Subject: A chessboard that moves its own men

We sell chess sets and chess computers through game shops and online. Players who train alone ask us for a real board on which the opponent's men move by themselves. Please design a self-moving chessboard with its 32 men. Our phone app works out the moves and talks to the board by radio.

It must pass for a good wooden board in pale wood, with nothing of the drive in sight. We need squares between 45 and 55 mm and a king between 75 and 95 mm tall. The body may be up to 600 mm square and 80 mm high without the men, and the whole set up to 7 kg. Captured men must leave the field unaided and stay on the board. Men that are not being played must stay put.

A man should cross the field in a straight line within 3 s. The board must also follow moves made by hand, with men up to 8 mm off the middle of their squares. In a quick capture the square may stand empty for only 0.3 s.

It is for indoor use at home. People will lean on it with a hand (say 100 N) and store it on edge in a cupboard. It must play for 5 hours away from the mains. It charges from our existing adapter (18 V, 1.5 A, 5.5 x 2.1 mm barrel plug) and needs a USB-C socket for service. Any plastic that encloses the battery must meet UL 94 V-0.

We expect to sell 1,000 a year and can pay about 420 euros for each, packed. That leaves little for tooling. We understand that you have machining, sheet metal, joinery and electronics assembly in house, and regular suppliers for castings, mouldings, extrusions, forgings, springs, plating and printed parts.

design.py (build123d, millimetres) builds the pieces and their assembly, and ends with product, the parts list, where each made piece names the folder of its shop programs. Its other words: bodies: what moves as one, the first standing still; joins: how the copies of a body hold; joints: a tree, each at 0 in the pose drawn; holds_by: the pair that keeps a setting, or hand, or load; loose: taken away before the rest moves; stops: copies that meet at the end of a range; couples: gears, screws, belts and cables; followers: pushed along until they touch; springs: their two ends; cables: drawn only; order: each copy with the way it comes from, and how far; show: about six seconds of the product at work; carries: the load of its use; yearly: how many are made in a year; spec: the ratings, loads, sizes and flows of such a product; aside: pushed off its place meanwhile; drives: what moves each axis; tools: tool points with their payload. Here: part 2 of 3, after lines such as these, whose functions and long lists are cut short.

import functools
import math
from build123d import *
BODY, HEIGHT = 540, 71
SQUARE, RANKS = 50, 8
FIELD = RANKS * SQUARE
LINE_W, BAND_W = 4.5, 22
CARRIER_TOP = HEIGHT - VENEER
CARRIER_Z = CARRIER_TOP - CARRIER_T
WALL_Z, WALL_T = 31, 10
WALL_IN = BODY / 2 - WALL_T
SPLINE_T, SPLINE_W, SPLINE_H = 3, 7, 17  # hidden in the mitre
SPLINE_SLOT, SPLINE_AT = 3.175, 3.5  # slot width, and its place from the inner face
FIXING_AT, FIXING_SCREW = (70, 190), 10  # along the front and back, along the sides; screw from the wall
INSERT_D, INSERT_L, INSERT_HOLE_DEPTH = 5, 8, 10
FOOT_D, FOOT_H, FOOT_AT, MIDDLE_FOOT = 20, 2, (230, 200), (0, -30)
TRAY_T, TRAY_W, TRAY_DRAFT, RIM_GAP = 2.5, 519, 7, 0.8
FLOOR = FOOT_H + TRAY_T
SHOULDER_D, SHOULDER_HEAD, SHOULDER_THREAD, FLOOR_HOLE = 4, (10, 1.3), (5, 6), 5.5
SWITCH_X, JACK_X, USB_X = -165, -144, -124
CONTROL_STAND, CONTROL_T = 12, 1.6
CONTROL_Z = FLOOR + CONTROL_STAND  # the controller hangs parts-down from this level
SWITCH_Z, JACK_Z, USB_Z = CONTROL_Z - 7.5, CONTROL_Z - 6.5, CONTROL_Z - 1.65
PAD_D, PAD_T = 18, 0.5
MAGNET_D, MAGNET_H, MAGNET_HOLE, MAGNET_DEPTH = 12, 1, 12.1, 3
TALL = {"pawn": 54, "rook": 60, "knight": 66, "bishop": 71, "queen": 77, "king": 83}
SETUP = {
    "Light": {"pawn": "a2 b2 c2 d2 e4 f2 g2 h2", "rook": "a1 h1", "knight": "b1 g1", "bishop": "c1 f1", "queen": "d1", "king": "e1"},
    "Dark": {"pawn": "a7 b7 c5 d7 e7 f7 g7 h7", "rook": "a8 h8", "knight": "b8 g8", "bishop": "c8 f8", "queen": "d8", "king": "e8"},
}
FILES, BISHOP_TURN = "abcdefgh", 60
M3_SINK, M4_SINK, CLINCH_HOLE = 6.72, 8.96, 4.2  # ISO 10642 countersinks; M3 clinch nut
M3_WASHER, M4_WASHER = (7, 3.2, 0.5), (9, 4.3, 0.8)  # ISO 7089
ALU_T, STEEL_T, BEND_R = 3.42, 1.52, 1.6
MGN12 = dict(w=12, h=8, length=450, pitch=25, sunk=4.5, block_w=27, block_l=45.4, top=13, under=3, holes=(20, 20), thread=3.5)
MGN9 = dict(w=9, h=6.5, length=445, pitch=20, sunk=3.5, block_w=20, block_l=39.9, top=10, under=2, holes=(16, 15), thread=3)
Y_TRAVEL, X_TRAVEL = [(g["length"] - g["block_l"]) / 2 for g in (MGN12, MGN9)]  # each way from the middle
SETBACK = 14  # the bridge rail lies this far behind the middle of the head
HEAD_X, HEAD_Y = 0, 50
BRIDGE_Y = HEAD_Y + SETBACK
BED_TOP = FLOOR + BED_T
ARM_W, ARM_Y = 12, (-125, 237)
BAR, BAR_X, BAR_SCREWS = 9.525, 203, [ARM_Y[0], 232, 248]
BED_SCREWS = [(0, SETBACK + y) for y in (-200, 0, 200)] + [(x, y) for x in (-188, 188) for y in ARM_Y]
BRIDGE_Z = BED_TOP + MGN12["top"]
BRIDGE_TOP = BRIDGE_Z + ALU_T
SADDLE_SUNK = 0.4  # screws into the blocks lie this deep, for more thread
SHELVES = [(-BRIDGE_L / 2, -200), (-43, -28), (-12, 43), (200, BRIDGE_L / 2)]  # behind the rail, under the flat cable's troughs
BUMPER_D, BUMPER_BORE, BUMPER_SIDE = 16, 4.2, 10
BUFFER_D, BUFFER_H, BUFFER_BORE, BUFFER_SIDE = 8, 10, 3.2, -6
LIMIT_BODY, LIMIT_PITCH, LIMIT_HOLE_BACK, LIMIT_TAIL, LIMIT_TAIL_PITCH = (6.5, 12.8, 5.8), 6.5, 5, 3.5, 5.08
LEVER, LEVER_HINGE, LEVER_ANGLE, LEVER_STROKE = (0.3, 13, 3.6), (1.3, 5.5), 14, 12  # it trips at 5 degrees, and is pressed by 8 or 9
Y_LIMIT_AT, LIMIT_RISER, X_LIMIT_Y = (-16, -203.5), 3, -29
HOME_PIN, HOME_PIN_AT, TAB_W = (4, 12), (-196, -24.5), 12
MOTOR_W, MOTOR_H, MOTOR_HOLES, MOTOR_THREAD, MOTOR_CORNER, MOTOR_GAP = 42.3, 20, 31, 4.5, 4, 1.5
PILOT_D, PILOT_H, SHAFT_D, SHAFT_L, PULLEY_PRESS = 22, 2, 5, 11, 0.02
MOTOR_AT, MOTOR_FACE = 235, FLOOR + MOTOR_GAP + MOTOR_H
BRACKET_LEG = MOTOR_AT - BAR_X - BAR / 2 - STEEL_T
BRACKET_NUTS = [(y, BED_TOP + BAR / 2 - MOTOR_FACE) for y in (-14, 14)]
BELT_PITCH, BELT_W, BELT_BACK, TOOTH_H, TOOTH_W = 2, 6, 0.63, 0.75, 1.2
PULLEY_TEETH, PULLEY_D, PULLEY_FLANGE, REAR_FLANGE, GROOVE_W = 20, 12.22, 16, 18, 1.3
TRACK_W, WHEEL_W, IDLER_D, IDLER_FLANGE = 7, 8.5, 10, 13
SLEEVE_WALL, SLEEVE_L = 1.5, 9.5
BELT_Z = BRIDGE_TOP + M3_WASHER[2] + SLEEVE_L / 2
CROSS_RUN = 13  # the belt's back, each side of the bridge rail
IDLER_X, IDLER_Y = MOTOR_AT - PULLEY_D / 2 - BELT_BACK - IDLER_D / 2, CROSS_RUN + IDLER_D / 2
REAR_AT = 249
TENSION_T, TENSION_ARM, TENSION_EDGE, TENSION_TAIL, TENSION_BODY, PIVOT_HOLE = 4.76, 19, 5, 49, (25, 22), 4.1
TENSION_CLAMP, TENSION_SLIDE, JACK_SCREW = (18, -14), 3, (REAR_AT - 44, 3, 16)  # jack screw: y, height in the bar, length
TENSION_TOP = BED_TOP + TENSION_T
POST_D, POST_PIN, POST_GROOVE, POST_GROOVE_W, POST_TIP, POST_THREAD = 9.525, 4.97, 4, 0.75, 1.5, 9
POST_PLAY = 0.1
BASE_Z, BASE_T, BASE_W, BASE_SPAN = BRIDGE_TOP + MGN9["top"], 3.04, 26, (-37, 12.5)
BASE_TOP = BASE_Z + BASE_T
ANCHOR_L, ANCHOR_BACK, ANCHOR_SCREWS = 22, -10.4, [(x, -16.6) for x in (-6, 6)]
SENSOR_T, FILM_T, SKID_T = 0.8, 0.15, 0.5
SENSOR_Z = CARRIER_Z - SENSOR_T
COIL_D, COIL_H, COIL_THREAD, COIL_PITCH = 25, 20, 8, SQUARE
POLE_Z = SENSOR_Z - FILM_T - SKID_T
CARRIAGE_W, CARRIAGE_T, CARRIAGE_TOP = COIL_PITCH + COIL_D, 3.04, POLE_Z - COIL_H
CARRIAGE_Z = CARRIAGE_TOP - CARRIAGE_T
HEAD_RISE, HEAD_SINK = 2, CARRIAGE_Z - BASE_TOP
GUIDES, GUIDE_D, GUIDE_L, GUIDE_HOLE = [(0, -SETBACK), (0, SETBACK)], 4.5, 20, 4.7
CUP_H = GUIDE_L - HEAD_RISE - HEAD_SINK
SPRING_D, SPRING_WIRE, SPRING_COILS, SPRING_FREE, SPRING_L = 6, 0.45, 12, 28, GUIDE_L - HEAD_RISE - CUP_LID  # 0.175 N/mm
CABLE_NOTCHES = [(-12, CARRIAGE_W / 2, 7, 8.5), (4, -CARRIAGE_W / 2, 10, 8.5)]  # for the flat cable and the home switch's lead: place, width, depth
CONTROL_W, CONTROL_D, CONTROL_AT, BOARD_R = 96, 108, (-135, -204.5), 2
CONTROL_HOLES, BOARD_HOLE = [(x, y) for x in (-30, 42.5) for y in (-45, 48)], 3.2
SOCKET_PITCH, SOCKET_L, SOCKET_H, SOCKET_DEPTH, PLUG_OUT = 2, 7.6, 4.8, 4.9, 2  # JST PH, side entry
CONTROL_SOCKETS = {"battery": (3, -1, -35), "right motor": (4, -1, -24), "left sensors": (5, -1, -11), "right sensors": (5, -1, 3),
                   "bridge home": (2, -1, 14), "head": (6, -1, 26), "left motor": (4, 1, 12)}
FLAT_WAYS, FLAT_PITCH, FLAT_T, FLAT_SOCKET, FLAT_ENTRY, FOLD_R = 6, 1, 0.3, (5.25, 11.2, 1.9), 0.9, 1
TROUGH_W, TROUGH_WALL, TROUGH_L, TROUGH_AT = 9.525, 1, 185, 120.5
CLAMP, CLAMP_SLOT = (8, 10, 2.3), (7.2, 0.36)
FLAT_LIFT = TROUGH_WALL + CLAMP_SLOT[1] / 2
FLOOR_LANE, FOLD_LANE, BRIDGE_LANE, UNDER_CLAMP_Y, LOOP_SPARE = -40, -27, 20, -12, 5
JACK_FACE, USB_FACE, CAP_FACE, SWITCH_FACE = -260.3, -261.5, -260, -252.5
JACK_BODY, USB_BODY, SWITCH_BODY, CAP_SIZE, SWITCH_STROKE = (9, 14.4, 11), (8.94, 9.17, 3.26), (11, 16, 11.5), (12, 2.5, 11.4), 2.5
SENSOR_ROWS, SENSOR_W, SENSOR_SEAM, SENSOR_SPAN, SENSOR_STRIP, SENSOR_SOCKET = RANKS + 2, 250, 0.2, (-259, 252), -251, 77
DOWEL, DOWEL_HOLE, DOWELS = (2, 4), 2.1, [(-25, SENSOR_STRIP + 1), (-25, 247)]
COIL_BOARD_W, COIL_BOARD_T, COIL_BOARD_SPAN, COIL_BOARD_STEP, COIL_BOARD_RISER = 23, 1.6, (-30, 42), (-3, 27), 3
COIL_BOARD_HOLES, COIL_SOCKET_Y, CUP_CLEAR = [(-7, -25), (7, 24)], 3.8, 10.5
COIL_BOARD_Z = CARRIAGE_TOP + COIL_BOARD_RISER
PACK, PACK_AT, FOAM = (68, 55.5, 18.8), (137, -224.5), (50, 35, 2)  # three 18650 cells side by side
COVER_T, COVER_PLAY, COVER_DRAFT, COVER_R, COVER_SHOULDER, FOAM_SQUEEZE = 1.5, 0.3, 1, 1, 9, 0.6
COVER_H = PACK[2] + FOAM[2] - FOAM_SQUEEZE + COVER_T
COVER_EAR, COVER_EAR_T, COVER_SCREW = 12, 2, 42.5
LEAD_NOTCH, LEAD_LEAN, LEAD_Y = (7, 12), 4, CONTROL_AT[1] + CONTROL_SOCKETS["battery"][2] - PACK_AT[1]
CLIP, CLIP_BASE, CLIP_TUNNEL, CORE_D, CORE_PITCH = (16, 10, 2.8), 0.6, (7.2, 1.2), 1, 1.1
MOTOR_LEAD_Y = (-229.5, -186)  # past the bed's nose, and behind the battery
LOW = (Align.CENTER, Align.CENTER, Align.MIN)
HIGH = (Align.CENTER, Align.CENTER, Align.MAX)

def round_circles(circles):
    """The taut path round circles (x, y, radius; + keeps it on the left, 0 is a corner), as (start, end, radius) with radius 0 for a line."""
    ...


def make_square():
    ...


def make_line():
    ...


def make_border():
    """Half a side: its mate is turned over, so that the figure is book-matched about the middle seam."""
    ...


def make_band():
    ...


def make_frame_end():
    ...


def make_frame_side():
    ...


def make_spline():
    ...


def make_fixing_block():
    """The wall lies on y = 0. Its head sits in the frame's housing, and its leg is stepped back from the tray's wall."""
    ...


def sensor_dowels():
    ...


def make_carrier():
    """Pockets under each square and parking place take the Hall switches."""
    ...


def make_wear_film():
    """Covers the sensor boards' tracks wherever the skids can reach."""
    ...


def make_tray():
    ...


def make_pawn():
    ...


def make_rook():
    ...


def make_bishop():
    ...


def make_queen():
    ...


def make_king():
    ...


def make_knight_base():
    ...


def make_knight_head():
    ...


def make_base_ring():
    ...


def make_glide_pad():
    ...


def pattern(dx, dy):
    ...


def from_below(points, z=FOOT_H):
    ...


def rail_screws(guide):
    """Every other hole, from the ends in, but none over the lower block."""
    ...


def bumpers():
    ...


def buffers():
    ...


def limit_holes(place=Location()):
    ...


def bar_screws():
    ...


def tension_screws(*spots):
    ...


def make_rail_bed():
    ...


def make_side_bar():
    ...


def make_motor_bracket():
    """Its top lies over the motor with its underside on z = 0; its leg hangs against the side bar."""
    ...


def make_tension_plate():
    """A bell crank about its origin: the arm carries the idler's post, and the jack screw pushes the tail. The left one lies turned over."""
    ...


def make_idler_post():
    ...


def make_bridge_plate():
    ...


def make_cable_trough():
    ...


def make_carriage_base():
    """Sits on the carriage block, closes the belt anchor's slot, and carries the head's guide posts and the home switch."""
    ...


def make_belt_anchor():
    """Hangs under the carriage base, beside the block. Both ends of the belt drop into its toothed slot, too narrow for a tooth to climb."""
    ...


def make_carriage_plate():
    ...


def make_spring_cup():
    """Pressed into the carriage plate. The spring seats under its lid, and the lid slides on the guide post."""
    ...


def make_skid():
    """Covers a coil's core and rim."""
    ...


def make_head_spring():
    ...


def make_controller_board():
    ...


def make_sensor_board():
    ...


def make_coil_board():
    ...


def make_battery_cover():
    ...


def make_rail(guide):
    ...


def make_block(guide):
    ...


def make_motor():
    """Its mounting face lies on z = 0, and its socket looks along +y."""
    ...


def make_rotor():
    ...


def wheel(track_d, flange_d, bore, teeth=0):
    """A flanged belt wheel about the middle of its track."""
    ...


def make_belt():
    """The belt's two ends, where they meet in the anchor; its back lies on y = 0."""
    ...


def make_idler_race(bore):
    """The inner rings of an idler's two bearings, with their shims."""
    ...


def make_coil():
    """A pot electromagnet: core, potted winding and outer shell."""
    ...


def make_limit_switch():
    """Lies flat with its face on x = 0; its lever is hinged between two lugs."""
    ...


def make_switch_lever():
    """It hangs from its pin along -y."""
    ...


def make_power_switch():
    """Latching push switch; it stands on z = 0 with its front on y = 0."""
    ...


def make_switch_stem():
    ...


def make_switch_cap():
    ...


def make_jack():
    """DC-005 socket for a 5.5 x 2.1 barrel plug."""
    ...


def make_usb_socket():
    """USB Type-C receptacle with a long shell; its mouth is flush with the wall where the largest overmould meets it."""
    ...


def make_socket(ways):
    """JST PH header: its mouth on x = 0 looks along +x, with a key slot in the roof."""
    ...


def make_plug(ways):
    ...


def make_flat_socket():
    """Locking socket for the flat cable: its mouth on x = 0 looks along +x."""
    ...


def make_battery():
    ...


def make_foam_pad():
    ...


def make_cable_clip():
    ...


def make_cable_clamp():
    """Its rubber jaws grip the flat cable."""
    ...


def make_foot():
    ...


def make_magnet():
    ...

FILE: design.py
def make_screw(kind, d, length):
    """ISO 4762 "cap", ISO 7380 "button" or ISO 10642 "sunk"."""
    r = d / 2
    head, key = {"cap": ([(r, 0), (0.85 * d + 0.2, 0), (0.85 * d + 0.2, d)], 0.8 * d),
                 "button": ([(r, 0), (0.95 * d, 0), (0.95 * d, 0.1 * d), (0.75 * d, 0.38 * d), (0.42 * d, 0.55 * d)], 0.66 * d),
                 "sunk": ([(r, -0.62 * d), (1.12 * d, 0)], 0.64 * d)}[kind]
    top = head[-1][1]
    with BuildPart() as screw:
        with BuildSketch(Plane.XZ):
            Polygon((0, -length), (0.77 * r, -length), (r, 0.12 * d - length), *head, (0, top), align=None)
        revolve(axis=Axis.Z)
        with BuildSketch(Plane.XY.offset(top)):
            RegularPolygon(key / 2, 6, major_radius=False)
        extrude(amount=-0.4 * d, mode=Mode.SUBTRACT)
    return screw.part


def make_shoulder_screw(shoulder, thread):
    """M3, with an ultra-low head."""
    with BuildPart() as screw:
        Cylinder(SHOULDER_HEAD[0] / 2, SHOULDER_HEAD[1], align=LOW)
        Cylinder(SHOULDER_D / 2, shoulder, align=HIGH)
        Cylinder(1.5, shoulder + thread, align=HIGH)
        chamfer(screw.edges().group_by(Axis.Z)[0] + screw.edges().group_by(Axis.Z)[-1], 0.35)
        with BuildSketch(Plane.XY.offset(SHOULDER_HEAD[1])):
            RegularPolygon(1, 6, major_radius=False)
        extrude(amount=-1.5, mode=Mode.SUBTRACT)
    return screw.part


def make_pin(d, length):
    """ISO 2338."""
    with BuildPart() as pin:
        Cylinder(d / 2, length, align=LOW)
        chamfer(pin.edges().filter_by(GeomType.CIRCLE), d / 10)
    return pin.part


def make_sleeve(outside, bore, length):
    """A washer, spacer, post, buffer or insert, standing on z = 0."""
    with BuildPart() as sleeve:
        Cylinder(outside / 2, length, align=LOW)
        Hole(bore / 2)
    return sleeve.part


def make_hexagon(length, collar=0):
    """An M3 standoff, or with a collar an ISO 10511 lock nut."""
    with BuildPart() as nut:
        with BuildSketch():
            RegularPolygon(2.75, 6, major_radius=False)
        extrude(amount=length)
        Cylinder(2.6, length + collar, align=LOW)
        Hole(1.5)
    return nut.part


def make_clinch_nut():
    with BuildPart() as nut:
        Cylinder(3.15, 1.5, align=LOW)
        Cylinder(CLINCH_HOLE / 2, 0.9, align=HIGH)
        Hole(1.5)
    return nut.part


def make_e_clip():
    with BuildPart() as clip:
        with BuildSketch():
            Circle(4.5)
            Circle(POST_GROOVE / 2, mode=Mode.SUBTRACT)
            Polygon((0, 1.3), (0, -1.3), (5, -2.4), (5, 2.4), align=None, mode=Mode.SUBTRACT)
        extrude(amount=0.7)
    return clip.part


# ================================================================ places
SIDES = [Rot(0, 0, turn) for turn in (0, 90, 180, 270)]
FIXINGS = [side * Pos(way * FIXING_AT[k % 2], -WALL_IN, FLOOR) for k, side in enumerate(SIDES) for way in (-1, 1)]
Y_GUIDE = Pos(0, SETBACK, BED_TOP) * Rot(0, 0, 90)
X_GUIDE = Pos(0, BRIDGE_Y, BRIDGE_TOP)
MOTORS = [Pos(way * MOTOR_AT, -MOTOR_AT, MOTOR_FACE) for way in (-1, 1)]
BRACKETS = [MOTORS[0], MOTORS[1] * Rot(0, 0, 180)]
BRACKET_HOLES = [place * Pos(BRACKET_LEG, *p) for place in BRACKETS for p in BRACKET_NUTS]
PULLEYS = [Pos(way * MOTOR_AT, -MOTOR_AT, BELT_Z) for way in (-1, 1)]
TENSIONERS = [Pos(TENSION_ARM - MOTOR_AT, REAR_AT, TENSION_TOP) * Rot(0, 180, 0), Pos(MOTOR_AT - TENSION_ARM, REAR_AT, BED_TOP)]
JACK_SCREWS = [Pos(way * (MOTOR_AT - TENSION_ARM - TENSION_EDGE - JACK_SCREW[2]), JACK_SCREW[0], BED_TOP + JACK_SCREW[1]) * Rot(0, -90 * way, 0) for way in (-1, 1)]
REAR_IDLERS = [Pos(way * MOTOR_AT, REAR_AT, BELT_Z) for way in (-1, 1)]
BRIDGE_IDLERS = [Pos(x, BRIDGE_Y + y, BELT_Z) for x, y in pattern(2 * IDLER_X, 2 * IDLER_Y)]
BASE = Pos(HEAD_X, BRIDGE_Y, BASE_Z)
Y_LIMIT, X_LIMIT = Pos(*Y_LIMIT_AT, BED_TOP + LIMIT_RISER), Pos(0, X_LIMIT_Y, -LIMIT_BODY[2]) * Rot(0, 0, 90)
LIMITS = [Y_LIMIT, BASE * X_LIMIT]
LEVERS = [place * Pos(*LEVER_HINGE, LIMIT_BODY[2] / 2) * Rot(0, 0, LEVER_ANGLE) for place in LIMITS]
HEAD = Pos(HEAD_X, HEAD_Y, 0)
CONTROL = Pos(*CONTROL_AT, CONTROL_Z + CONTROL_T) * Rot(0, 180, 0)
POWER_SWITCH = Pos(SWITCH_X, SWITCH_FACE, CONTROL_Z) * Rot(0, 180, 0)
SENSOR_BOARDS = [Pos(way * SENSOR_W / 2, 0, SENSOR_Z) for way in (-1, 1)]
# each board's sockets, in its own coordinates: ways, and the place of the mouth; pins count along the mouth's y
ON_CONTROL = {name: (ways, Pos(edge * CONTROL_W / 2, y, CONTROL_T) * Rot(0, 0, 90 - 90 * edge)) for name, (ways, edge, y) in CONTROL_SOCKETS.items()}
# the home switch's plug has three ways, so that it fits no coil's socket
ON_COIL_BOARD = {"ribbon": (FLAT_WAYS, Pos(COIL_BOARD_STEP[0], SETBACK + BRIDGE_LANE, COIL_BOARD_T) * Rot(0, 0, 180)),
                 "carriage home": (3, Pos(CABLE_NOTCHES[1][0], COIL_BOARD_SPAN[0], COIL_BOARD_T) * Rot(0, 0, -90)),
                 **{f"coil {k}": (2, Pos(x, y, COIL_BOARD_T) * Rot(0, 0, 0 if x > 0 else 180)) for k, (x, y) in enumerate(pattern(COIL_BOARD_W, 2 * COIL_SOCKET_Y), 1)}}
# a sensor board has lands for a socket at each end, and gets one at the end that lies inboard
ON_SENSOR_BOARD = {name: (5, Pos(way * SENSOR_SOCKET, SENSOR_STRIP, 0) * Rot(180, 0, 90 - 90 * way)) for name, way in (("left matrix", 1), ("right matrix", -1))}
BOARDS = {"Controller board-1": (CONTROL, ON_CONTROL), "Coil board-1": (HEAD * Pos(0, 0, COIL_BOARD_Z), ON_COIL_BOARD),
          **{f"Sensor board-{k}": (place, dict([socket])) for k, (place, socket) in enumerate(zip(SENSOR_BOARDS, ON_SENSOR_BOARD.items()), 1)}}
SOCKETS = {name: (ways, place * mouth, board) for board, (place, on) in BOARDS.items() for name, (ways, mouth) in on.items()}
CLIPS = [Pos(x, y, FLOOR) for x, y in [(-28, PACK_AT[1] + LEAD_Y), (32, MOTOR_LEAD_Y[0]), (100, MOTOR_LEAD_Y[1]), (185, MOTOR_LEAD_Y[1])]]
TROUGHS = [Pos(FLOOR_LANE, TROUGH_AT, FLOOR) * Rot(0, 0, 90)] + [X_GUIDE * Pos(way * TROUGH_AT, BRIDGE_LANE) for way in (-1, 1)]
# the flat cable's clamps, in the order that it passes them: two on the floor, under the bridge, on the bridge, under the head
CLAMPS = [Pos(FLOOR_LANE, y, FLOOR) * Rot(0, 0, 90) for y in (-158, SETBACK + UNDER_CLAMP_Y)] + [
    X_GUIDE * Pos(FLOOR_LANE, UNDER_CLAMP_Y, -ALU_T) * Rot(180, 0, 90), X_GUIDE * Pos(-CLAMP[0] / 2, BRIDGE_LANE),
    HEAD * Pos(-CLAMP[0] / 2, SETBACK + BRIDGE_LANE, CARRIAGE_Z) * Rot(180, 0, 0)]


def plan(places):
    return [(p.position.X, p.position.Y) for p in places]


def floor_screws():
    """Up through the tray: seven into the bed, four into standoffs, eight into the top."""
    return BED_SCREWS + plan([CONTROL * Pos(*p) for p in CONTROL_HOLES] + [f * Pos(0, FIXING_SCREW) for f in FIXINGS])


def floor_bolts():
    """Longer ones with nuts, through the battery cover's ears."""
    return plan([Pos(*PACK_AT) * Pos(way * COVER_SCREW, 0) for way in (-1, 1)])


def sockets(ways):
    return [place for n, place, _ in SOCKETS.values() if n == ways]


def centre(square):
    return (int(square[1]) - (RANKS + 1) / 2) * SQUARE, ((RANKS - 1) / 2 - FILES.index(square[0])) * SQUARE


def squares(colour):
    return [f"{file}{rank}" for k, file in enumerate(FILES) for rank in range(1, RANKS + 1) if (k + rank) % 2 == (colour == "Dark")]


def men(colour=None, kind=None):
    """The places of the chessmen, each facing the other side."""
    places = []
    for side, kinds in SETUP.items():
        for name, homes in kinds.items():
            for x, y in map(centre, homes.split() if colour in (None, side) and kind in (None, name) else []):
                turn = math.copysign(BISHOP_TURN, -y) if name == "bishop" else 0
                places.append(Pos(x, y, HEIGHT) * Rot(0, 0, turn if side == "Light" else 180 - turn))
    return places


if __name__ == "__main__":
    square, line, border, band = make_square(), make_line(), make_border(), make_band()
    frame_end, frame_side, spline, fixing_block, foot = make_frame_end(), make_frame_side(), make_spline(), make_fixing_block(), make_foot()
    pawn, rook, bishop, queen, king = make_pawn(), make_rook(), make_bishop(), make_queen(), make_king()
    knight_base, knight_head, base_ring, magnet, glide_pad = make_knight_base(), make_knight_head(), make_base_ring(), make_magnet(), make_glide_pad()
    side_bar, bracket, motor, rotor = make_side_bar(), make_motor_bracket(), make_motor(), make_rotor()
    pulley = wheel(PULLEY_D, PULLEY_FLANGE, SHAFT_D - PULLEY_PRESS, PULLEY_TEETH)
    tension_plate, post, coil, skid = make_tension_plate(), make_idler_post(), make_coil(), make_skid()
    bumper, buffer = make_sleeve(BUMPER_D, BUMPER_BORE, BUFFER_H), make_sleeve(BUFFER_D, BUFFER_BORE, BUFFER_H)
    guide_post, cup, spring = make_sleeve(GUIDE_D, 3, GUIDE_L), make_spring_cup(), make_head_spring()
    sensor_board, dowel, trough, clip, clamp = make_sensor_board(), make_pin(*DOWEL), make_cable_trough(), make_cable_clip(), make_cable_clamp()
    rear_race, rear_idler = make_idler_race(5), wheel(PULLEY_D, REAR_FLANGE, 5.06 + 2 * SLEEVE_WALL, PULLEY_TEETH)
    bridge_race, bridge_idler = make_idler_race(3), wheel(IDLER_D, IDLER_FLANGE, 3.06 + 2 * SLEEVE_WALL)
    limit_switch, lever, clinch_nut, e_clip, flat_socket = make_limit_switch(), make_switch_lever(), make_clinch_nut(), make_e_clip(), make_flat_socket()
    lock_nut, standoff, insert = make_hexagon(2.4, 1.6), make_hexagon(CONTROL_STAND), make_sleeve(INSERT_D, 3, INSERT_L)
    washer, big_washer = make_sleeve(*M3_WASHER), make_sleeve(*M4_WASHER)
    switch_spacer, board_spacer = make_sleeve(4, 2.2, LIMIT_RISER), make_sleeve(5, 3.2, COIL_BOARD_RISER)
    floor_screw, floor_bolt = make_shoulder_screw(TRAY_T, SHOULDER_THREAD[0]), make_shoulder_screw(TRAY_T + COVER_EAR_T, SHOULDER_THREAD[1])
    screw, socket, plug = functools.cache(make_screw), functools.cache(make_socket), functools.cache(make_plug)
    assembly = Compound(children=[
        Location() * make_tray(),  # Tray-1
        *[Pos(x, y, FOOT_H) * foot for x, y in [*pattern(2 * FOOT_AT[0], 2 * FOOT_AT[1]), MIDDLE_FOOT]],  # Foot
        *[side * Pos(0, -WALL_IN, WALL_Z) * frame_end for side in SIDES[::2]],  # Frame end
        *[side * Pos(0, -WALL_IN, WALL_Z) * frame_side for side in SIDES[1::2]],  # Frame side
        *[side * Pos(WALL_IN + SPLINE_AT, -WALL_IN - SPLINE_AT, WALL_Z + SPLINE_H / 2) * Rot(90, 45, 0) * spline for side in SIDES],  # Spline
        *[place * fixing_block for place in FIXINGS],  # Fixing block
        *[place * Pos(0, FIXING_SCREW, 0) * insert for place in FIXINGS],  # Insert
        Pos(0, 0, CARRIER_Z) * make_carrier(),  # Carrier panel-1
        *[Pos(*centre(name), CARRIER_TOP) * square for name in squares("Light")],  # Maple square
        *[Pos(*centre(name), CARRIER_TOP) * square for name in squares("Dark")],  # Walnut square
        *[side * Pos(0, -FIELD / 2, CARRIER_TOP) * line for side in SIDES],  # Walnut line
        *[side * Pos(0, -FIELD / 2 - LINE_W, z) * Rot(0, turn, 0) * border for side in SIDES for z, turn in ((HEIGHT, 180), (CARRIER_TOP, 0))],  # Border veneer
        *[side * Pos(0, BAND_W - BODY / 2, CARRIER_TOP) * band for side in SIDES],  # Outer band
        *[Pos(x, y, CARRIER_TOP - DOWEL[1]) * dowel for x, y in sensor_dowels()],  # Dowel
        *[place * sensor_board for place in SENSOR_BOARDS],  # Sensor board
        Pos(0, 0, SENSOR_Z - FILM_T) * make_wear_film(),  # Wear film-1
        *[place * pawn for place in men("Light", "pawn")],  # Light pawn
        *[place * rook for place in men("Light", "rook")],  # Light rook
        *[place * knight_base for place in men("Light", "knight")],  # Light knight
        *[place * knight_head for place in men("Light", "knight")],  # Light knight head
        *[place * bishop for place in men("Light", "bishop")],  # Light bishop
        *[place * queen for place in men("Light", "queen")],  # Light queen
        *[place * king for place in men("Light", "king")],  # Light king
        *[place * pawn for place in men("Dark", "pawn")],  # Dark pawn
        *[place * rook for place in men("Dark", "rook")],  # Dark rook
        *[place * knight_base for place in men("Dark", "knight")],  # Dark knight
        *[place * knight_head for place in men("Dark", "knight")],  # Dark knight head
        *[place * bishop for place in men("Dark", "bishop")],  # Dark bishop
        *[place * queen for place in men("Dark", "queen")],  # Dark queen
        *[place * king for place in men("Dark", "king")],  # Dark king
        *[place * base_ring for place in men()],  # Base ring
        *[place * Pos(0, 0, PAD_T + MAGNET_DEPTH - MAGNET_H) * magnet for place in men()],  # Magnet
        *[place * glide_pad for place in men()],  # Glide pad
        Pos(0, 0, FLOOR) * make_rail_bed(),  # Rail bed-1
        *[Pos(way * BAR_X, 0, BED_TOP) * side_bar for way in (-1, 1)],  # Side bar
        *[Pos(*p, BED_TOP + BAR) * screw("button", 3, 14) for p in bar_screws()],  # Bar screw
        Y_GUIDE * make_rail(MGN12),  # Fixed rail-1
        Y_GUIDE * Pos(HEAD_Y, 0, 0) * make_block(MGN12),  # Bridge block-1
        *[Y_GUIDE * Pos(x, 0, MGN12["h"] - MGN12["sunk"]) * screw("cap", 3, 8) for x in rail_screws(MGN12)],  # Fixed rail screw
        *[Pos(*p, BED_TOP) * bumper for p in bumpers()],  # Bumper
        *[Pos(*p, BED_TOP + BUFFER_H) * screw("button", 4, 16) for p in bumpers()],  # Bumper screw
        *[place * bracket for place in BRACKETS],  # Motor bracket
        *[place * Rot(0, -90, 0) * clinch_nut for place in BRACKET_HOLES],  # Clinch nut
        *[place * Pos(STEEL_T + BAR, 0, 0) * Rot(0, 90, 0) * screw("button", 3, 14) for place in BRACKET_HOLES],  # Bracket screw
        *[place * motor for place in MOTORS],  # Motor
        *[place * rotor for place in MOTORS],  # Motor rotor
        *[place * Pos(*p, STEEL_T) * screw("button", 3, 5) for place in MOTORS for p in pattern(MOTOR_HOLES, MOTOR_HOLES)],  # Motor screw
        *[place * pulley for place in PULLEYS],  # Pulley
        *[place * tension_plate for place in TENSIONERS],  # Tension plate
        *[Pos(*p, TENSION_TOP) * big_washer for p in tension_screws((0, 0), TENSION_CLAMP)],  # Tension washer

        *[Pos(*p, TENSION_TOP + M4_WASHER[2]) * screw("button", 4, 10) for p in tension_screws((0, 0), TENSION_CLAMP)],  # Tension screw
        *[place * screw("cap", 3, JACK_SCREW[2]) for place in JACK_SCREWS],  # Jack screw
        *[Pos(*p, TENSION_TOP) * post for p in plan(REAR_IDLERS)],  # Idler post
        *[place * screw("button", 3, 12) for place in from_below(plan(REAR_IDLERS), BED_TOP)],  # Post screw
        *[place * rear_race for place in REAR_IDLERS],  # Rear idler race
        *[place * rear_idler for place in REAR_IDLERS],  # Rear idler
        *[place * Pos(0, 0, SLEEVE_L / 2 + POST_PLAY) * e_clip for place in REAR_IDLERS],  # E-clip
        *[place * floor_screw for place in from_below(floor_screws())],  # Floor screw
        *[place * floor_bolt for place in from_below(floor_bolts())],  # Floor bolt
        *[Pos(*p, FLOOR + COVER_EAR_T) * washer for p in floor_bolts()],  # Washer
        *[Pos(*p, FLOOR + COVER_EAR_T + M3_WASHER[2]) * lock_nut for p in floor_bolts()],  # Floor nut
        X_GUIDE * Pos(0, 0, -ALU_T) * make_bridge_plate(),  # Bridge plate-1
        *[X_GUIDE * Pos(*p, -SADDLE_SUNK) * screw("sunk", 3, 6) for p in pattern(*MGN12["holes"])],  # Saddle screw
        X_GUIDE * make_rail(MGN9),  # Bridge rail-1
        X_GUIDE * Pos(HEAD_X, 0, 0) * make_block(MGN9),  # Carriage block-1
        *[X_GUIDE * Pos(x, 0, MGN9["h"] - MGN9["sunk"]) * screw("cap", 3, 6) for x in rail_screws(MGN9)],  # Bridge rail screw
        *[Pos(*p, BRIDGE_TOP) * washer for p in plan(BRIDGE_IDLERS)],  # Idler washer
        *[place * bridge_race for place in BRIDGE_IDLERS],  # Bridge idler race
        *[place * bridge_idler for place in BRIDGE_IDLERS],  # Bridge idler
        *[place * Pos(0, 0, SLEEVE_L / 2) * screw("button", 3, 20) for place in BRIDGE_IDLERS],  # Idler screw
        *[place * lock_nut for place in from_below(plan(BRIDGE_IDLERS), BRIDGE_Z)],  # Idler nut
        *[X_GUIDE * Pos(*p) * buffer for p in buffers()],  # Buffer
        *[X_GUIDE * Pos(*p, BUFFER_H) * screw("button", 3, 14) for p in buffers()],  # Buffer screw
        X_GUIDE * Pos(*HOME_PIN_AT, -ALU_T) * make_pin(*HOME_PIN),  # Home pin-1
        *[place * limit_switch for place in LIMITS],  # Home switch
        *[place * lever for place in LEVERS],  # Home switch lever
        *[Pos(*p, BED_TOP) * switch_spacer for p in limit_holes(Y_LIMIT)],  # Switch spacer
        *[Y_LIMIT * Pos(*p, LIMIT_BODY[2]) * screw("cap", 2, 12) for p in limit_holes()],  # Long switch screw
        *[LIMITS[1] * place * screw("cap", 2, 8) for place in from_below(limit_holes(), 0)],  # Short switch screw
        BASE * make_carriage_base(),  # Carriage base-1
        *[BASE * Pos(*p, BASE_T - SADDLE_SUNK) * screw("sunk", 3, 5) for p in pattern(*MGN9["holes"])],  # Carriage screw
        BASE * make_belt_anchor(),  # Belt anchor-1
        *[BASE * Pos(*p, BASE_T) * screw("sunk", 3, 10) for p in ANCHOR_SCREWS],  # Anchor screw
        Pos(HEAD_X, BRIDGE_Y - CROSS_RUN, BELT_Z) * make_belt(),  # Belt-1
        *[HEAD * Pos(*p, BASE_TOP) * guide_post for p in GUIDES],  # Guide post
        *[HEAD * place * screw("sunk", 3, 10) for place in from_below(GUIDES, BASE_Z)],  # Guide screw
        *[HEAD * Pos(*p, BASE_TOP + GUIDE_L) * washer for p in GUIDES],  # Keeper washer
        *[HEAD * Pos(*p, BASE_TOP + GUIDE_L + M3_WASHER[2]) * screw("button", 3, 6) for p in GUIDES],  # Keeper screw
        *[HEAD * Pos(*p, BASE_TOP) * spring for p in GUIDES],  # Head spring
        HEAD * Pos(0, 0, CARRIAGE_Z) * make_carriage_plate(),  # Carriage plate-1
        *[HEAD * Pos(*p, CARRIAGE_Z) * cup for p in GUIDES],  # Spring cup
        *[HEAD * Pos(*p, CARRIAGE_TOP) * coil for p in pattern(COIL_PITCH, COIL_PITCH)],  # Electromagnet
        *[HEAD * Pos(*p, POLE_Z) * skid for p in pattern(COIL_PITCH, COIL_PITCH)],  # Skid
        *[HEAD * place * screw("sunk", 4, 10) for place in from_below(pattern(COIL_PITCH, COIL_PITCH), CARRIAGE_Z)],  # Coil screw
        HEAD * Pos(0, 0, COIL_BOARD_Z) * make_coil_board(),  # Coil board-1
        *[HEAD * Pos(*p, CARRIAGE_TOP) * board_spacer for p in COIL_BOARD_HOLES],  # Board spacer
        *[HEAD * Pos(*p, COIL_BOARD_Z + COIL_BOARD_T) * washer for p in COIL_BOARD_HOLES],  # Board washer
        *[HEAD * Pos(*p, COIL_BOARD_Z + COIL_BOARD_T + M3_WASHER[2]) * screw("button", 3, 8) for p in COIL_BOARD_HOLES],  # Coil board screw
        CONTROL * make_controller_board(),  # Controller board-1
        *[CONTROL * Pos(*p, CONTROL_T) * standoff for p in CONTROL_HOLES],  # Standoff
        *[CONTROL * place * screw("button", 3, 6) for place in from_below(CONTROL_HOLES, 0)],  # Controller screw
        POWER_SWITCH * make_power_switch(),  # Power switch-1
        POWER_SWITCH * make_switch_stem(),  # Power switch stem-1
        Pos(SWITCH_X, CAP_FACE, SWITCH_Z) * make_switch_cap(),  # Switch cap-1
        Pos(JACK_X, JACK_FACE, CONTROL_Z) * Rot(0, 180, 0) * make_jack(),  # Barrel socket-1
        Pos(USB_X, USB_FACE, CONTROL_Z) * Rot(0, 180, 0) * make_usb_socket(),  # USB socket-1
        *[place * socket(2) for place in sockets(2)],  # Two way socket
        *[place * socket(3) for place in sockets(3)],  # Three way socket
        *[place * socket(4) for place in sockets(4)],  # Four way socket
        *[place * socket(5) for place in sockets(5)],  # Five way socket
        *[place * flat_socket for place in sockets(FLAT_WAYS)],  # Six way socket
        *[place * plug(2) for place in sockets(2)],  # Two way plug
        *[place * plug(3) for place in sockets(3)],  # Three way plug
        *[place * plug(4) for place in sockets(4)],  # Four way plug
        *[place * plug(5) for place in sockets(5)],  # Five way plug
        Pos(*PACK_AT, FLOOR) * make_battery(),  # Battery-1
        Pos(*PACK_AT, FLOOR) * make_battery_cover(),  # Battery cover-1
        Pos(*PACK_AT, FLOOR + COVER_H - COVER_T) * make_foam_pad(),  # Foam pad-1
        *[place * clip for place in CLIPS],  # Cable clip
        *[place * clamp for place in CLAMPS],  # Cable clamp
        *[place * trough for place in TROUGHS],  # Cable trough
    ])


# ================================================================ product
PX, NX, PY, NY, UP, DOWN = (1, 0, 0), (-1, 0, 0), (0, 1, 0), (0, -1, 0), (0, 0, 1), (0, 0, -1)
WAYS = {2: "Two", 3: "Three", 4: "Four", 5: "Five", 6: "Six"}
WOODS = {"Light": ("maple", "beech"), "Dark": ("mahogany", "mahogany")}
OUTWARD = [NY, PX, PY, NX]
Y_SCREWS, X_SCREWS = len(rail_screws(MGN12)), len(rail_screws(MGN9))
TURN_PER_MM, IDLER_PER_MM = 360 / (PULLEY_TEETH * BELT_PITCH), 360 / (math.pi * (IDLER_D + BELT_BACK))
FRAME = ["Frame end-1", "Frame side-1", "Frame end-2", "Frame side-2"]
MOTOR = "NEMA 17 pancake stepper motor 42 x 42 x 20, 1 A 3.5 ohm 0.16 Nm, shaft 11 long with a pressed-on GT2 pulley of 20 teeth"


def copies(name, last, first=1):
    return [f"{name}-{k}" for k in range(first, last + 1)]


def made(name, material, finish):
    return {name: {"folder": name.lower().replace(" ", "_"), "material": material, "finish": finish}}


def unit(name, material, finish, grams, threads=()):
    """A bought part; its tapped holes are (d, x, y, z from, z to)."""
    listed = [{"male": False, "d": d, "pitch": {2: 0.4, 3: 0.5, 4: 0.7}[d], "from": [x, y, a], "to": [x, y, b]} for d, x, y, a, b in threads]
    return {"bought": name, "material": material, "finish": finish, "grams": grams, **({"threads": listed} if listed else {})}


def shoulder_screw(shoulder, thread):
    listed = {"male": True, "d": 3, "pitch": 0.5, "from": [0, 0, -shoulder], "to": [0, 0, -shoulder - thread]}
    return {**unit(f"low-head shoulder screw M3, shoulder {SHOULDER_D} x {shoulder:g}, head {SHOULDER_HEAD[0]}", "steel", "blackened steel", 1.3), "threads": [listed]}


def block_threads(guide):
    return [(3, x, y, guide["top"], guide["top"] - guide["thread"]) for x, y in pattern(*guide["holes"])]


def put(names, way=UP, travel=40):
    return {"put": [names] if isinstance(names, str) else list(names), "from": list(way), "travel": travel}


def connector(name, part):
    ways = SOCKETS[name][0]
    return f"{WAYS[ways]} way {part}-{[n for n in SOCKETS if SOCKETS[n][0] == ways].index(name) + 1}"


def mouth(name):
    return tuple(round(v) for v in SOCKETS[name][1].x_axis.direction)


def plug_in(*names):
    return [put(connector(name, "plug"), mouth(name), SOCKET_DEPTH + 1) for name in names if name in PLUGGED]


# each chessman: its square, its wooden copies, and the number of its ring, magnet and pad
CHESSMEN = {home: [f"{side} {kind}-{k}", *([f"{side} knight head-{k}"] if kind == "knight" else [])]
            for side, kinds in SETUP.items() for kind, homes in kinds.items() for k, home in enumerate(homes.split(), 1)}
FITTINGS = {home: [f"Magnet-{k}", f"Base ring-{k}", f"Glide pad-{k}"] for k, home in enumerate(CHESSMEN, 1)}
VENEERS = {name: f"{wood} square-{k}" for wood, colour in (("Maple", "Light"), ("Walnut", "Dark")) for k, name in enumerate(squares(colour), 1)}
PLUGGED = [name for name, (ways, _, _) in SOCKETS.items() if ways != FLAT_WAYS]
MOVES = {"bishop move": ("f1", "c4"), "pawn move": ("e7", "e6")}
MOVED = [start for start, _ in MOVES.values()]


def stride(move):
    return Vector(*centre(MOVES[move][1])) - Vector(*centre(MOVES[move][0]))


def coil_under(square, coil):
    """The two axes' values that bring one of the four coils under a square, and the turns that the belt gives the idlers."""
    (x, y), (dx, dy) = centre(square), pattern(COIL_PITCH, COIL_PITCH)[coil - 1]
    x, y = x - dx - HEAD_X, y - dy - HEAD_Y
    return {"carriage": x, "bridge": y, "rear idler 1": TURN_PER_MM * (x + y), "rear idler 2": TURN_PER_MM * (x - y),
            **{f"bridge idler {k}": -IDLER_PER_MM * x for k in (1, 2, 3, 4)}}


def ribbon(colours, *points, d=CORE_D):
    """Cores side by side through points (body, place, direction, step from one core to the next)."""
    return [{"d": d, "finish": f"{colour} rubber",
             "through": [[body, list(Vector(at) + Vector(step) * (k - (len(colours) - 1) / 2)), list(way)] for body, at, way, step in points]}
            for k, colour in enumerate(colours)]


def at_plug(body, name, arrives=False, every=1):
    """The first core goes to pin 1, at either end of a lead; the next lies `every` pins on."""
    out, up, pitch = (PLUG_OUT, SOCKET_H / 2, SOCKET_PITCH) if name in PLUGGED else (0, FLAT_ENTRY, FLAT_PITCH)
    place = SOCKETS[name][1] * Pos(out, 0, up)
    return body, tuple(place.position), tuple(-v if arrives else v for v in mouth(name)), tuple(place.y_axis.direction * pitch * every)


def belt():
    """From the anchor round the left motor, across the bridge, and home round the right motor."""
    strand, cord = BELT_W / 4, (BELT_BACK + TOOTH_H) / 2
    smooth, toothed = IDLER_D / 2 + cord, PULLEY_D / 2 + BELT_BACK - cord
    left = [(-IDLER_X, BRIDGE_Y - IDLER_Y, smooth), (-MOTOR_AT, -MOTOR_AT, -toothed), (-MOTOR_AT, REAR_AT, -toothed), (-IDLER_X, BRIDGE_Y + IDLER_Y, smooth)]
    ends = [(HEAD_X + way * ANCHOR_L / 2, BRIDGE_Y - CROSS_RUN + cord, 0) for way in (-1, 1)]
    runs = round_circles([ends[0], *left, *[(-x, y, r) for x, y, r in left[::-1]], ends[1]])[::2]
    carriers = ["carriage", "bridge", "left rotor", "frame", "bridge", "bridge", "frame", "right rotor", "bridge", "carriage"]
    points = []
    for (start, end, _), leaves, meets in zip(runs, carriers, carriers[1:]):
        way = tuple((Vector(*end) - Vector(*start)).normalized())
        if "rotor" in leaves:  # in mesh at the crown of the motor's pulley
            points.append((leaves, (math.copysign(MOTOR_AT, start[0]), -MOTOR_AT - toothed, BELT_Z), NX, (0, 0, strand)))
        points += [("frame" if "rotor" in body else body, (*p, BELT_Z), way, (0, 0, strand)) for body, p in ((leaves, start), (meets, end))]
    return ribbon(["black"] * 4, *points, d=2 * cord)


def flat_cable():
    """From the controller along the floor, round one rolling loop to the bridge, and round another to the head."""
    p, u = FLAT_PITCH, (-FLAT_PITCH, -FLAT_PITCH, 0)
    low, over, under, shelf, hang = FLOOR + FLAT_LIFT, BED_TOP + FLAT_LIFT, BRIDGE_Z - FLAT_LIFT, BRIDGE_TOP + FLAT_LIFT, CARRIAGE_Z - FLAT_LIFT
    start, end, lane = at_plug("frame", "head"), at_plug("head", "ribbon", arrives=True), BRIDGE_Y + BRIDGE_LANE
    # each loop keeps a straight length to spare at both ends of its axis's travel
    floor_mouth, bridge_mouth = [y + UNDER_CLAMP_Y + CLAMP[0] / 2 for y in (SETBACK, BRIDGE_Y)]
    y_bow, x_bow = (floor_mouth + bridge_mouth + Y_TRAVEL) / 2 + LOOP_SPARE, (X_TRAVEL + HEAD_X) / 2 + LOOP_SPARE
    y_front = bridge_mouth - CLAMP[0] - CLAMP_SLOT[0] / 2 - FOLD_R
    across_x, across_y = (-p, 0, 0), (0, p, 0)

    def fold(body, at, before, after, step):
        return [(body, tuple(Vector(at) + Vector(way) * side * FOLD_R), way, step) for way, side in ((before, -1), (after, 1))]

    def bow(body, at, way, high, step):
        r = (high - at[2]) / 2
        return [(body, at, way, step), (body, tuple(Vector(at) + Vector(way) * r + Vector(0, 0, r)), UP, step), (body, (*at[:2], high), tuple(-v for v in way), step)]

    floor_run = [(-150, low), (ARM_Y[0] - ARM_W / 2, over), (ARM_Y[0] + ARM_W / 2, over), (-100, low), (floor_mouth, low)]
    points = [start, ("frame", (-60, start[1][1], low), PX, start[3]), *fold("frame", (FLOOR_LANE, start[1][1], low), PX, PY, u),
              *[("frame", (FLOOR_LANE, y, z), PY, across_x) for y, z in floor_run], *bow("frame", (FLOOR_LANE, y_bow, low), PY, under, across_x),
              ("bridge", (FLOOR_LANE, bridge_mouth, under), NY, across_x), *fold("bridge", (FLOOR_LANE, y_front, under), NY, PX, (-p, p, 0)),
              *fold("bridge", (FOLD_LANE, y_front, under), PX, PY, (p, p, 0)), *fold("bridge", (FOLD_LANE, lane, under), PY, PX, (p, p, 0)),
              ("bridge", (SHELVES[2][0], lane, shelf), PX, across_y), *bow("bridge", (x_bow, lane, shelf), PX, hang, across_y),
              ("head", (HEAD_X, lane, hang), NX, across_y), *bow("head", (HEAD_X - CLAMP[0], lane, hang), NX, end[1][2], across_y), (*end[:3], across_y)]
    # it meets the head's socket with its first core on pin 6, and the coil board's pins count the other way
    return ribbon(["blue"] + ["white"] * (FLAT_WAYS - 1), *points, d=FLAT_T)


def wiring():
    p, low = CORE_PITCH, FLOOR + CLIP_BASE + CLIP_TUNNEL[1] / 2
    across, flat = (0, -p, 0), (0, 0, p)
    y = {name: CONTROL_AT[1] + row[2] for name, row in CONTROL_SOCKETS.items()}
    motor_y, motor_z, motor_cores = MOTOR_W / 2 + 5 - MOTOR_AT, MOTOR_FACE - MOTOR_H + 4, ["black", "green", "red", "blue"]
    tails = [tuple((place * Pos(-LIMIT_BODY[0] - LIMIT_TAIL, 0, LIMIT_BODY[2] / 2)).position) for place in LIMITS]
    sensor_cores, sensor_z = ["red", "black", "yellow", "green", "white"], SENSOR_Z - SOCKET_H / 2

    cables = ribbon(["red", "black", "yellow"], at_plug("frame", "battery"), ("frame", (-50, y["battery"], low), PX, across),
                    ("frame", (50, y["battery"], low), PX, across), ("frame", (PACK_AT[0] - PACK[0] / 2 - 6, y["battery"], FLOOR + 8), PX, across),
                    ("frame", (PACK_AT[0] - PACK[0] / 2, y["battery"], FLOOR + 8), PX, across))
    cables += ribbon(motor_cores, at_plug("frame", "left motor"), *[("frame", (x, y["left motor"], FLOOR + 4), NX, (0, p, 0)) for x in (BAR / 2 - BAR_X, -216)],
                     ("frame", (-MOTOR_AT, motor_y, motor_z), NY, (-SOCKET_PITCH, 0, 0)))
    cables += ribbon(motor_cores, at_plug("frame", "right motor"), *[("frame", (x, MOTOR_LEAD_Y[0], low), PX, across) for x in (-55, 42)],
                     *[("frame", (x, MOTOR_LEAD_Y[1], low), PX, across) for x in (90, 210)], ("frame", (MOTOR_AT, motor_y, motor_z), NY, (-SOCKET_PITCH, 0, 0)))
    cables += ribbon(["white", "black"], at_plug("frame", "bridge home"), ("frame", tails[0], PX, (0, -2 * LIMIT_TAIL_PITCH, 0)))
    # both sensor leads rise between the front fixing blocks, out of the head's reach, with a loop for lifting the top
    near, far = SENSOR_STRIP + 3, SENSOR_STRIP - 3
    cables += ribbon(sensor_cores, at_plug("frame", "left sensors"), ("frame", (-55, -232, 16), NY, (-p, 0, 0)), ("frame", (-35, far, 24), PX, across),
                     ("frame", (0, far, 24), PX, across), ("frame", (20, far, 42), UP, across), ("frame", (0, far, sensor_z - 5), NX, across),
                     at_plug("frame", "left matrix", arrives=True))
    cables += ribbon(sensor_cores, at_plug("frame", "right sensors"), ("frame", (-45, -225, 16), NY, (-p, 0, 0)), ("frame", (-25, near, 16), PX, across),
                     ("frame", (35, near, 16), PX, across), ("frame", (47, near, 28), UP, across), ("frame", (35, near, 40), NX, across),
                     ("frame", (15, near, 40), NX, across), ("frame", (3, near, 52), UP, (p, 0, 0)), at_plug("frame", "right matrix", arrives=True))
    notch = (HEAD_X + CABLE_NOTCHES[1][0], HEAD_Y + COIL_BOARD_SPAN[0] - PLUG_OUT - 4, CARRIAGE_TOP)
    cables += ribbon(["white", "black"], at_plug("head", "carriage home", every=2), ("head", notch, DOWN, (SOCKET_PITCH, 0, 0)),
                     ("carriage", tails[1], PY, (2 * LIMIT_TAIL_PITCH, 0, 0)))
    # every coil's red lead is on pin 1, plus, and makes its core a south pole
    for k, (x, dy) in enumerate(pattern(COIL_PITCH, COIL_PITCH), 1):
        side = math.copysign(1, dy)
        cables += ribbon(["red", "black"], at_plug("head", f"coil {k}"), ("head", (HEAD_X + x, HEAD_Y + dy - side * COIL_D / 2, COIL_BOARD_Z + 4), (0, side, 0), flat))
    return cables


product = {
    "name": "Self-moving chessboard",
    "yearly": 1000,
    "pieces": {
        **made("Tray", "ABS V0", "black plastic"),
        **made("Frame end", "maple", "maple"),
        **made("Frame side", "maple", "maple"),
        **made("Spline", "plywood", "plywood"),
        **made("Fixing block", "maple", "maple"),
        **made("Carrier panel", "aluminium 5052-H32", "aluminium"),
        **made("Wear film", "PET", "clear"),
        **made("Maple square", "maple", "maple"),
        **made("Walnut square", "walnut", "walnut"),
        **made("Walnut line", "walnut", "walnut"),
        **made("Border veneer", "maple", "maple"),
        **made("Outer band", "maple", "maple"),
        **{name: piece for side, wood in WOODS.items() for kind in [*TALL, "knight head"] for name, piece in made(f"{side} {kind}", *wood).items()},
        **made("Base ring", "brass C360", "nickel"),
        **made("Glide pad", "felt", "black felt"),
        **made("Skid", "felt", "black felt"),
        **made("Rail bed", "aluminium 6061-T6", "aluminium"),
        **made("Side bar", "aluminium 6061-T6", "aluminium"),
        **made("Motor bracket", "galvanised steel DX51D", "zinc steel"),
        **made("Tension plate", "aluminium 5052-H32", "aluminium"),
        **made("Idler post", "stainless steel 303", "stainless steel"),
        **made("Bridge plate", "aluminium 6061-T6", "aluminium"),
        **made("Belt anchor", "aluminium 6061-T6", "aluminium"),
        **made("Carriage base", "aluminium 6061-T6", "aluminium"),
        **made("Spring cup", "brass C360", "brass"),
        **made("Head spring", "stainless steel 304", "stainless steel"),
        **made("Cable trough", "PVC", "light grey plastic"),
        **made("Carriage plate", "aluminium 6061-T6", "aluminium"),
        **made("Battery cover", "ABS V0", "black plastic"),
        **made("Controller board", "FR4", "green plastic"),
        **made("Sensor board", "FR4", "green plastic"),
        **made("Coil board", "FR4", "green plastic"),
        "Fixed rail": unit("MGN12H linear guide, 450 long, light preload", "steel", "steel", 285),
        "Bridge block": unit("MGN12H linear guide, 450 long, light preload", "steel", "steel", 54, block_threads(MGN12)),
        "Bridge rail": unit("MGN9H linear guide, 445 long", "steel", "steel", 168),
        "Carriage block": unit("MGN9H linear guide, 445 long", "steel", "steel", 26, block_threads(MGN9)),
        "Motor": unit(MOTOR, "steel", "black paint", 100, [(3, *p, 0, -MOTOR_THREAD) for p in pattern(MOTOR_HOLES, MOTOR_HOLES)]),
        "Motor rotor": unit(MOTOR, "steel", "steel", 35),
        "Pulley": unit(MOTOR, "aluminium", "aluminium", 3),
        "Belt": {"bought": "GT2 toothed belt, 6 wide, glass cord, open, 2870 long", "material": "rubber CR", "finish": "black rubber"},
        "Rear idler race": unit("GT2 idler, 20 teeth, flanges 18, on ball bearings, bore 5", "steel", "steel", 2),
        "Rear idler": unit("GT2 idler, 20 teeth, flanges 18, on ball bearings, bore 5", "aluminium", "aluminium", 2),
        "Bridge idler race": unit("smooth belt idler, flanges 13, on ball bearings, bore 3", "steel", "steel", 1.5),
        "Bridge idler": unit("smooth belt idler, flanges 13, on ball bearings, bore 3", "aluminium", "aluminium", 1.5),
        "Electromagnet": unit("P25/20 pot electromagnet 12 V 4 W", "steel", "zinc steel", 55, [(4, 0, 0, 0, COIL_THREAD)]),
        "Buffer": unit("rubber bush 8 x 10 on a steel sleeve, bore 3.2", "rubber", "black rubber", 1.2),
        "Bumper": unit("rubber bush 16 x 10 on a steel sleeve, bore 4.2", "rubber", "black rubber", 3.5),
        "Guide post": unit("round standoff M3 x 20, 4.5 across", "stainless steel", "stainless steel", 1.6, [(3, 0, 0, 0, GUIDE_L)]),
        "Home switch": unit("subminiature lever microswitch 30 V 0.1 A", "PBT", "black plastic", 0.5),
        "Home switch lever": unit("subminiature lever microswitch 30 V 0.1 A", "stainless steel", "stainless steel", 0.1),
        "Power switch": unit("latching push switch 30 V 3 A", "PBT", "dark grey plastic", 3),
        "Power switch stem": unit("latching push switch 30 V 3 A", "acetal", "white plastic", 0.2),
        "Switch cap": unit("square push button cap 12 mm", "ABS", "#4a4a4a plastic", 0.4),
        "Barrel socket": unit("DC-005 barrel socket 5.5 x 2.1, 24 V 3 A", "PBT", "black plastic", 1.5),
        "USB socket": unit("USB-C socket GCT USB4085, 16 pins, shell 9.17 long", "stainless steel", "stainless steel", 1),
        **{f"{word} way {part}": unit(f"JST PH {part}, {ways} ways, 2 A", "PA6", "white plastic", 0.08 * ways) for ways, word in WAYS.items() if ways != FLAT_WAYS
           for part in ("socket", "plug")},
        "Six way socket": unit("locking FFC socket Molex 200528, 6 ways at 1 mm, 1 A", "PA6", "white plastic", 0.2),
        "Battery": unit("lithium-ion battery pack 3S 11.1 V 2200 mAh with protection and thermistor", "lithium-ion cells", "blue plastic", 140),
        "Foam pad": unit("self-adhesive foam pad 50 x 35 x 2", "foam", "black rubber", 0.4),
        "Cable clip": unit("self-adhesive flat cable clip", "PA6", "white plastic", 0.15),
        "Cable clamp": unit("self-adhesive FFC clamp with rubber jaws", "PA6", "black plastic", 0.2),
        "Floor screw": shoulder_screw(TRAY_T, SHOULDER_THREAD[0]),
        "Floor bolt": shoulder_screw(TRAY_T + COVER_EAR_T, SHOULDER_THREAD[1]),
        "Insert": unit("knurled brass insert for wood M3 x 8", "brass", "brass", 0.8, [(3, 0, 0, 0, INSERT_L)]),
        "Standoff": unit("hexagon standoff M3 x 12", "brass", "brass", 1.9, [(3, 0, 0, 0, CONTROL_STAND)]),
        "Switch spacer": unit("spacer 4 x 2.2 x 3", "brass", "brass", 0.2),
        "Board spacer": unit("spacer 5 x 3.2 x 3", "brass", "brass", 0.3),
        **{name: {"bought": size} for name, size in {
            "Foot": f"FOOT {FOOT_D}x{FOOT_H}", "Magnet": f"MAGNET {MAGNET_D}x{MAGNET_H}", "Clinch nut": "CLINCH M3", "E-clip": "DIN6799 4",
            "Dowel": "ISO2338 2x4", "Home pin": "ISO2338 4x12", "Floor nut": "ISO10511 M3", "Idler nut": "ISO10511 M3",
            "Washer": "ISO7089 M3", "Idler washer": "ISO7089 M3", "Keeper washer": "ISO7089 M3", "Board washer": "ISO7089 M3", "Tension washer": "ISO7089 M4",
            "Saddle screw": "ISO10642 M3x6", "Carriage screw": "ISO10642 M3x5", "Anchor screw": "ISO10642 M3x10", "Guide screw": "ISO10642 M3x10", "Coil screw": "ISO10642 M4x10",
            "Fixed rail screw": "ISO4762 M3x8", "Bridge rail screw": "ISO4762 M3x6", "Jack screw": "ISO4762 M3x16",
            "Long switch screw": "ISO4762 M2x12", "Short switch screw": "ISO4762 M2x8", "Bumper screw": "ISO7380 M4x16", "Tension screw": "ISO7380 M4x10",
            "Bar screw": "ISO7380 M3x14", "Bracket screw": "ISO7380 M3x14", "Buffer screw": "ISO7380 M3x14", "Post screw": "ISO7380 M3x12", "Idler screw": "ISO7380 M3x20",
            "Motor screw": "ISO7380 M3x5", "Keeper screw": "ISO7380 M3x6", "Coil board screw": "ISO7380 M3x8", "Controller screw": "ISO7380 M3x6"}.items()},
    },
    "bodies": {
        "frame": ["Tray-1"],
        "bridge": ["Bridge block-1", "Bridge plate-1", "Bridge rail-1", "Home pin-1", *copies("Buffer", 2), *copies("Buffer screw", 2),
                   *copies("Cable trough", 3, 2), *copies("Cable clamp", 4, 3), *copies("Saddle screw", 4), *copies("Bridge rail screw", X_SCREWS),
                   *[copy for name in ("Bridge idler race", "Idler washer", "Idler screw", "Idler nut") for copy in copies(name, 4)]],
        "carriage": ["Carriage block-1", "Carriage base-1", "Belt anchor-1", "Belt-1", "Home switch-2", *copies("Carriage screw", 4),
                     *[copy for name in ("Anchor screw", "Short switch screw", "Guide post", "Guide screw", "Keeper washer", "Keeper screw", "Head spring") for copy in copies(name, 2)]],
        "head": ["Carriage plate-1", "Coil board-1", "Cable clamp-5", *[copy for name in ("Electromagnet", "Skid", "Coil screw") for copy in copies(name, 4)],
                 *[copy for name in ("Spring cup", "Board spacer", "Board washer", "Coil board screw") for copy in copies(name, 2)],
                 *[connector(name, "socket") for name in ON_COIL_BOARD], *[connector(name, "plug") for name in ON_COIL_BOARD if name in PLUGGED]],
        "left rotor": ["Motor rotor-1", "Pulley-1"],
        "right rotor": ["Motor rotor-2", "Pulley-2"],
        **{f"rear idler {k}": [f"Rear idler-{k}"] for k in (1, 2)},
        **{f"bridge idler {k}": [f"Bridge idler-{k}"] for k in (1, 2, 3, 4)},
        "bridge home": ["Home switch lever-1"],
        "carriage home": ["Home switch lever-2"],
        "power button": ["Power switch stem-1", "Switch cap-1"],
        **{move: CHESSMEN[start] + FITTINGS[start] for move, (start, _) in MOVES.items()},
    },

    # Screws without a lock nut have a dry nylon patch; no liquid threadlocker comes near the ABS
    "joins": [
        *[[name, other, "glue"] for k, name in enumerate(FRAME, 1)
          for other in (FRAME[k % 4], f"Spline-{k}", f"Spline-{(k - 2) % 4 + 1}", f"Fixing block-{2 * k - 1}", f"Fixing block-{2 * k}", f"Outer band-{k}")],
        *[[f"Insert-{k}", f"Fixing block-{k}", "glue"] for k in range(1, len(FIXINGS) + 1)],
        *[[name, "Carrier panel-1", "glue"] for name in [*FRAME, *VENEERS.values(), *copies("Walnut line", 4), *copies("Border veneer", 8), *copies("Outer band", 4)]],
        *[[name, "Carrier panel-1", "press"] for name in copies("Dowel", 4)],
        # both adhesives peel, so that a sensor board can be changed; the upper one also insulates it from the panel
        *[[name, other, "glue"] for name in copies("Sensor board", 2) for other in ("Carrier panel-1", "Wear film-1")],
        *[[CHESSMEN[home][0], other, "glue"] for home in CHESSMEN for other in CHESSMEN[home][1:] + FITTINGS[home][:2]],
        *[[ring, pad, "glue"] for _, ring, pad in FITTINGS.values()],
        *[[FITTINGS[home][2], VENEERS[home], "rests"] for home in CHESSMEN if home not in MOVED],
        *[[name, "Tray-1", "glue"] for name in [*copies("Foot", 5), *copies("Cable clip", len(CLIPS)), *copies("Cable clamp", 2), "Cable trough-1"]],
        *[[name, "Bridge plate-1", "glue"] for name in copies("Cable clamp", 4, 3) + copies("Cable trough", 3, 2)],
        ["Cable clamp-5", "Carriage plate-1", "glue"],
        *[[f"Skid-{k}", f"Electromagnet-{k}", "glue"] for k in (1, 2, 3, 4)],
        *[[name, "Carriage plate-1", "press"] for name in copies("Spring cup", 2)],
        ["Home pin-1", "Bridge plate-1", "press"],
        ["Foam pad-1", "Battery cover-1", "glue"],
        ["Switch cap-1", "Power switch stem-1", "press"],
        *[[f"Clinch nut-{k}", f"Motor bracket-{(k + 1) // 2}", "press"] for k in (1, 2, 3, 4)],
        *[[f"E-clip-{k}", f"Idler post-{k}", "snap"] for k in (1, 2)],
        *[[name, "Controller board-1", "solder"] for name in ("Power switch-1", "Barrel socket-1", "USB socket-1")],
        *[[connector(name, "socket"), board, "solder"] for name, (_, _, board) in SOCKETS.items()],
        # the plugs hold by friction ribs, and pull out by hand
        *[[connector(name, "plug"), connector(name, "socket"), "press"] for name in PLUGGED],
    ],
    "joints": [
        {"name": "bridge", "type": "slide", "on": "frame", "moves": "bridge", "at": [0, BRIDGE_Y, BED_TOP + MGN12["h"]], "axis": PY, "range": [-Y_TRAVEL - HEAD_Y, Y_TRAVEL - HEAD_Y]},
        {"name": "carriage", "type": "slide", "on": "bridge", "moves": "carriage", "at": [HEAD_X, BRIDGE_Y, BRIDGE_TOP + MGN9["h"]], "axis": PX, "range": [-X_TRAVEL - HEAD_X, X_TRAVEL - HEAD_X]},
        # the top bears down on it; with the top off, it rises against the keeper washers
        {"name": "head", "type": "slide", "on": "carriage", "moves": "head", "at": [HEAD_X, HEAD_Y, CARRIAGE_Z + CUP_H], "axis": UP, "range": [-HEAD_SINK, 0], "holds_by": "load"},
        *[{"name": name, "type": "hinge", "on": "frame", "moves": name, "at": list(place.position), "axis": UP}
          for name, place in zip(("left rotor", "right rotor", "rear idler 1", "rear idler 2"), PULLEYS + REAR_IDLERS)],
        *[{"name": f"bridge idler {k}", "type": "hinge", "on": "bridge", "moves": f"bridge idler {k}", "at": list(place.position), "axis": UP} for k, place in enumerate(BRIDGE_IDLERS, 1)],
        *[{"name": name, "type": "hinge", "on": on, "moves": name, "at": list(place.position), "axis": DOWN, "range": [0, LEVER_STROKE]}
          for name, on, place in zip(("bridge home", "carriage home"), ("frame", "carriage"), LEVERS)],
        {"name": "power button", "type": "slide", "on": "frame", "moves": "power button", "at": [SWITCH_X, SWITCH_FACE, SWITCH_Z], "axis": PY, "range": [0, SWITCH_STROKE]},
        *[{"name": move, "type": "slide", "on": "frame", "moves": move, "at": [*centre(start), HEIGHT], "axis": list(stride(move).normalized()), "range": [0, stride(move).length], "loose": True}
          for move, (start, _) in MOVES.items()],
    ],
    "stops": [
        {"joint": "bridge", "at": -Y_TRAVEL - HEAD_Y, "between": ["Bridge block-1", "Bumper-1"]},
        {"joint": "bridge", "at": Y_TRAVEL - HEAD_Y, "between": ["Bridge block-1", "Bumper-2"]},
        {"joint": "carriage", "at": -X_TRAVEL - HEAD_X, "between": ["Carriage block-1", "Buffer-1"]},
        {"joint": "carriage", "at": X_TRAVEL - HEAD_X, "between": ["Carriage block-1", "Buffer-2"]},
        {"joint": "head", "at": -HEAD_SINK, "between": ["Carriage plate-1", "Carriage base-1"]},
        {"joint": "head", "at": 0, "between": ["Skid-1", "Wear film-1"]},
    ],
    "springs": [{"copy": f"Head spring-{k}", "from": ["carriage", [HEAD_X + x, HEAD_Y + y, BASE_TOP]], "to": ["head", [HEAD_X + x, HEAD_Y + y, BASE_TOP + SPRING_L]]}
                for k, (x, y) in enumerate(GUIDES, 1)],
    # One belt ties both motors to both axes: left = 9 deg/mm x (carriage + bridge), right = 9 deg/mm x (carriage - bridge).
    "couples": [{"follows": rotor, "drive": axis, "ratio": way * TURN_PER_MM, "cable": True}
                for rotor, axis, way in [("left rotor", "carriage", 1), ("left rotor", "bridge", 1), ("right rotor", "bridge", -1), ("right rotor", "carriage", 1)]],
    "followers": [
        {"joint": "bridge home", "between": ["Home switch lever-1", "Bridge block-1"], "toward": -1},
        {"joint": "carriage home", "between": ["Home switch lever-2", "Home pin-1"], "toward": -1},
    ],
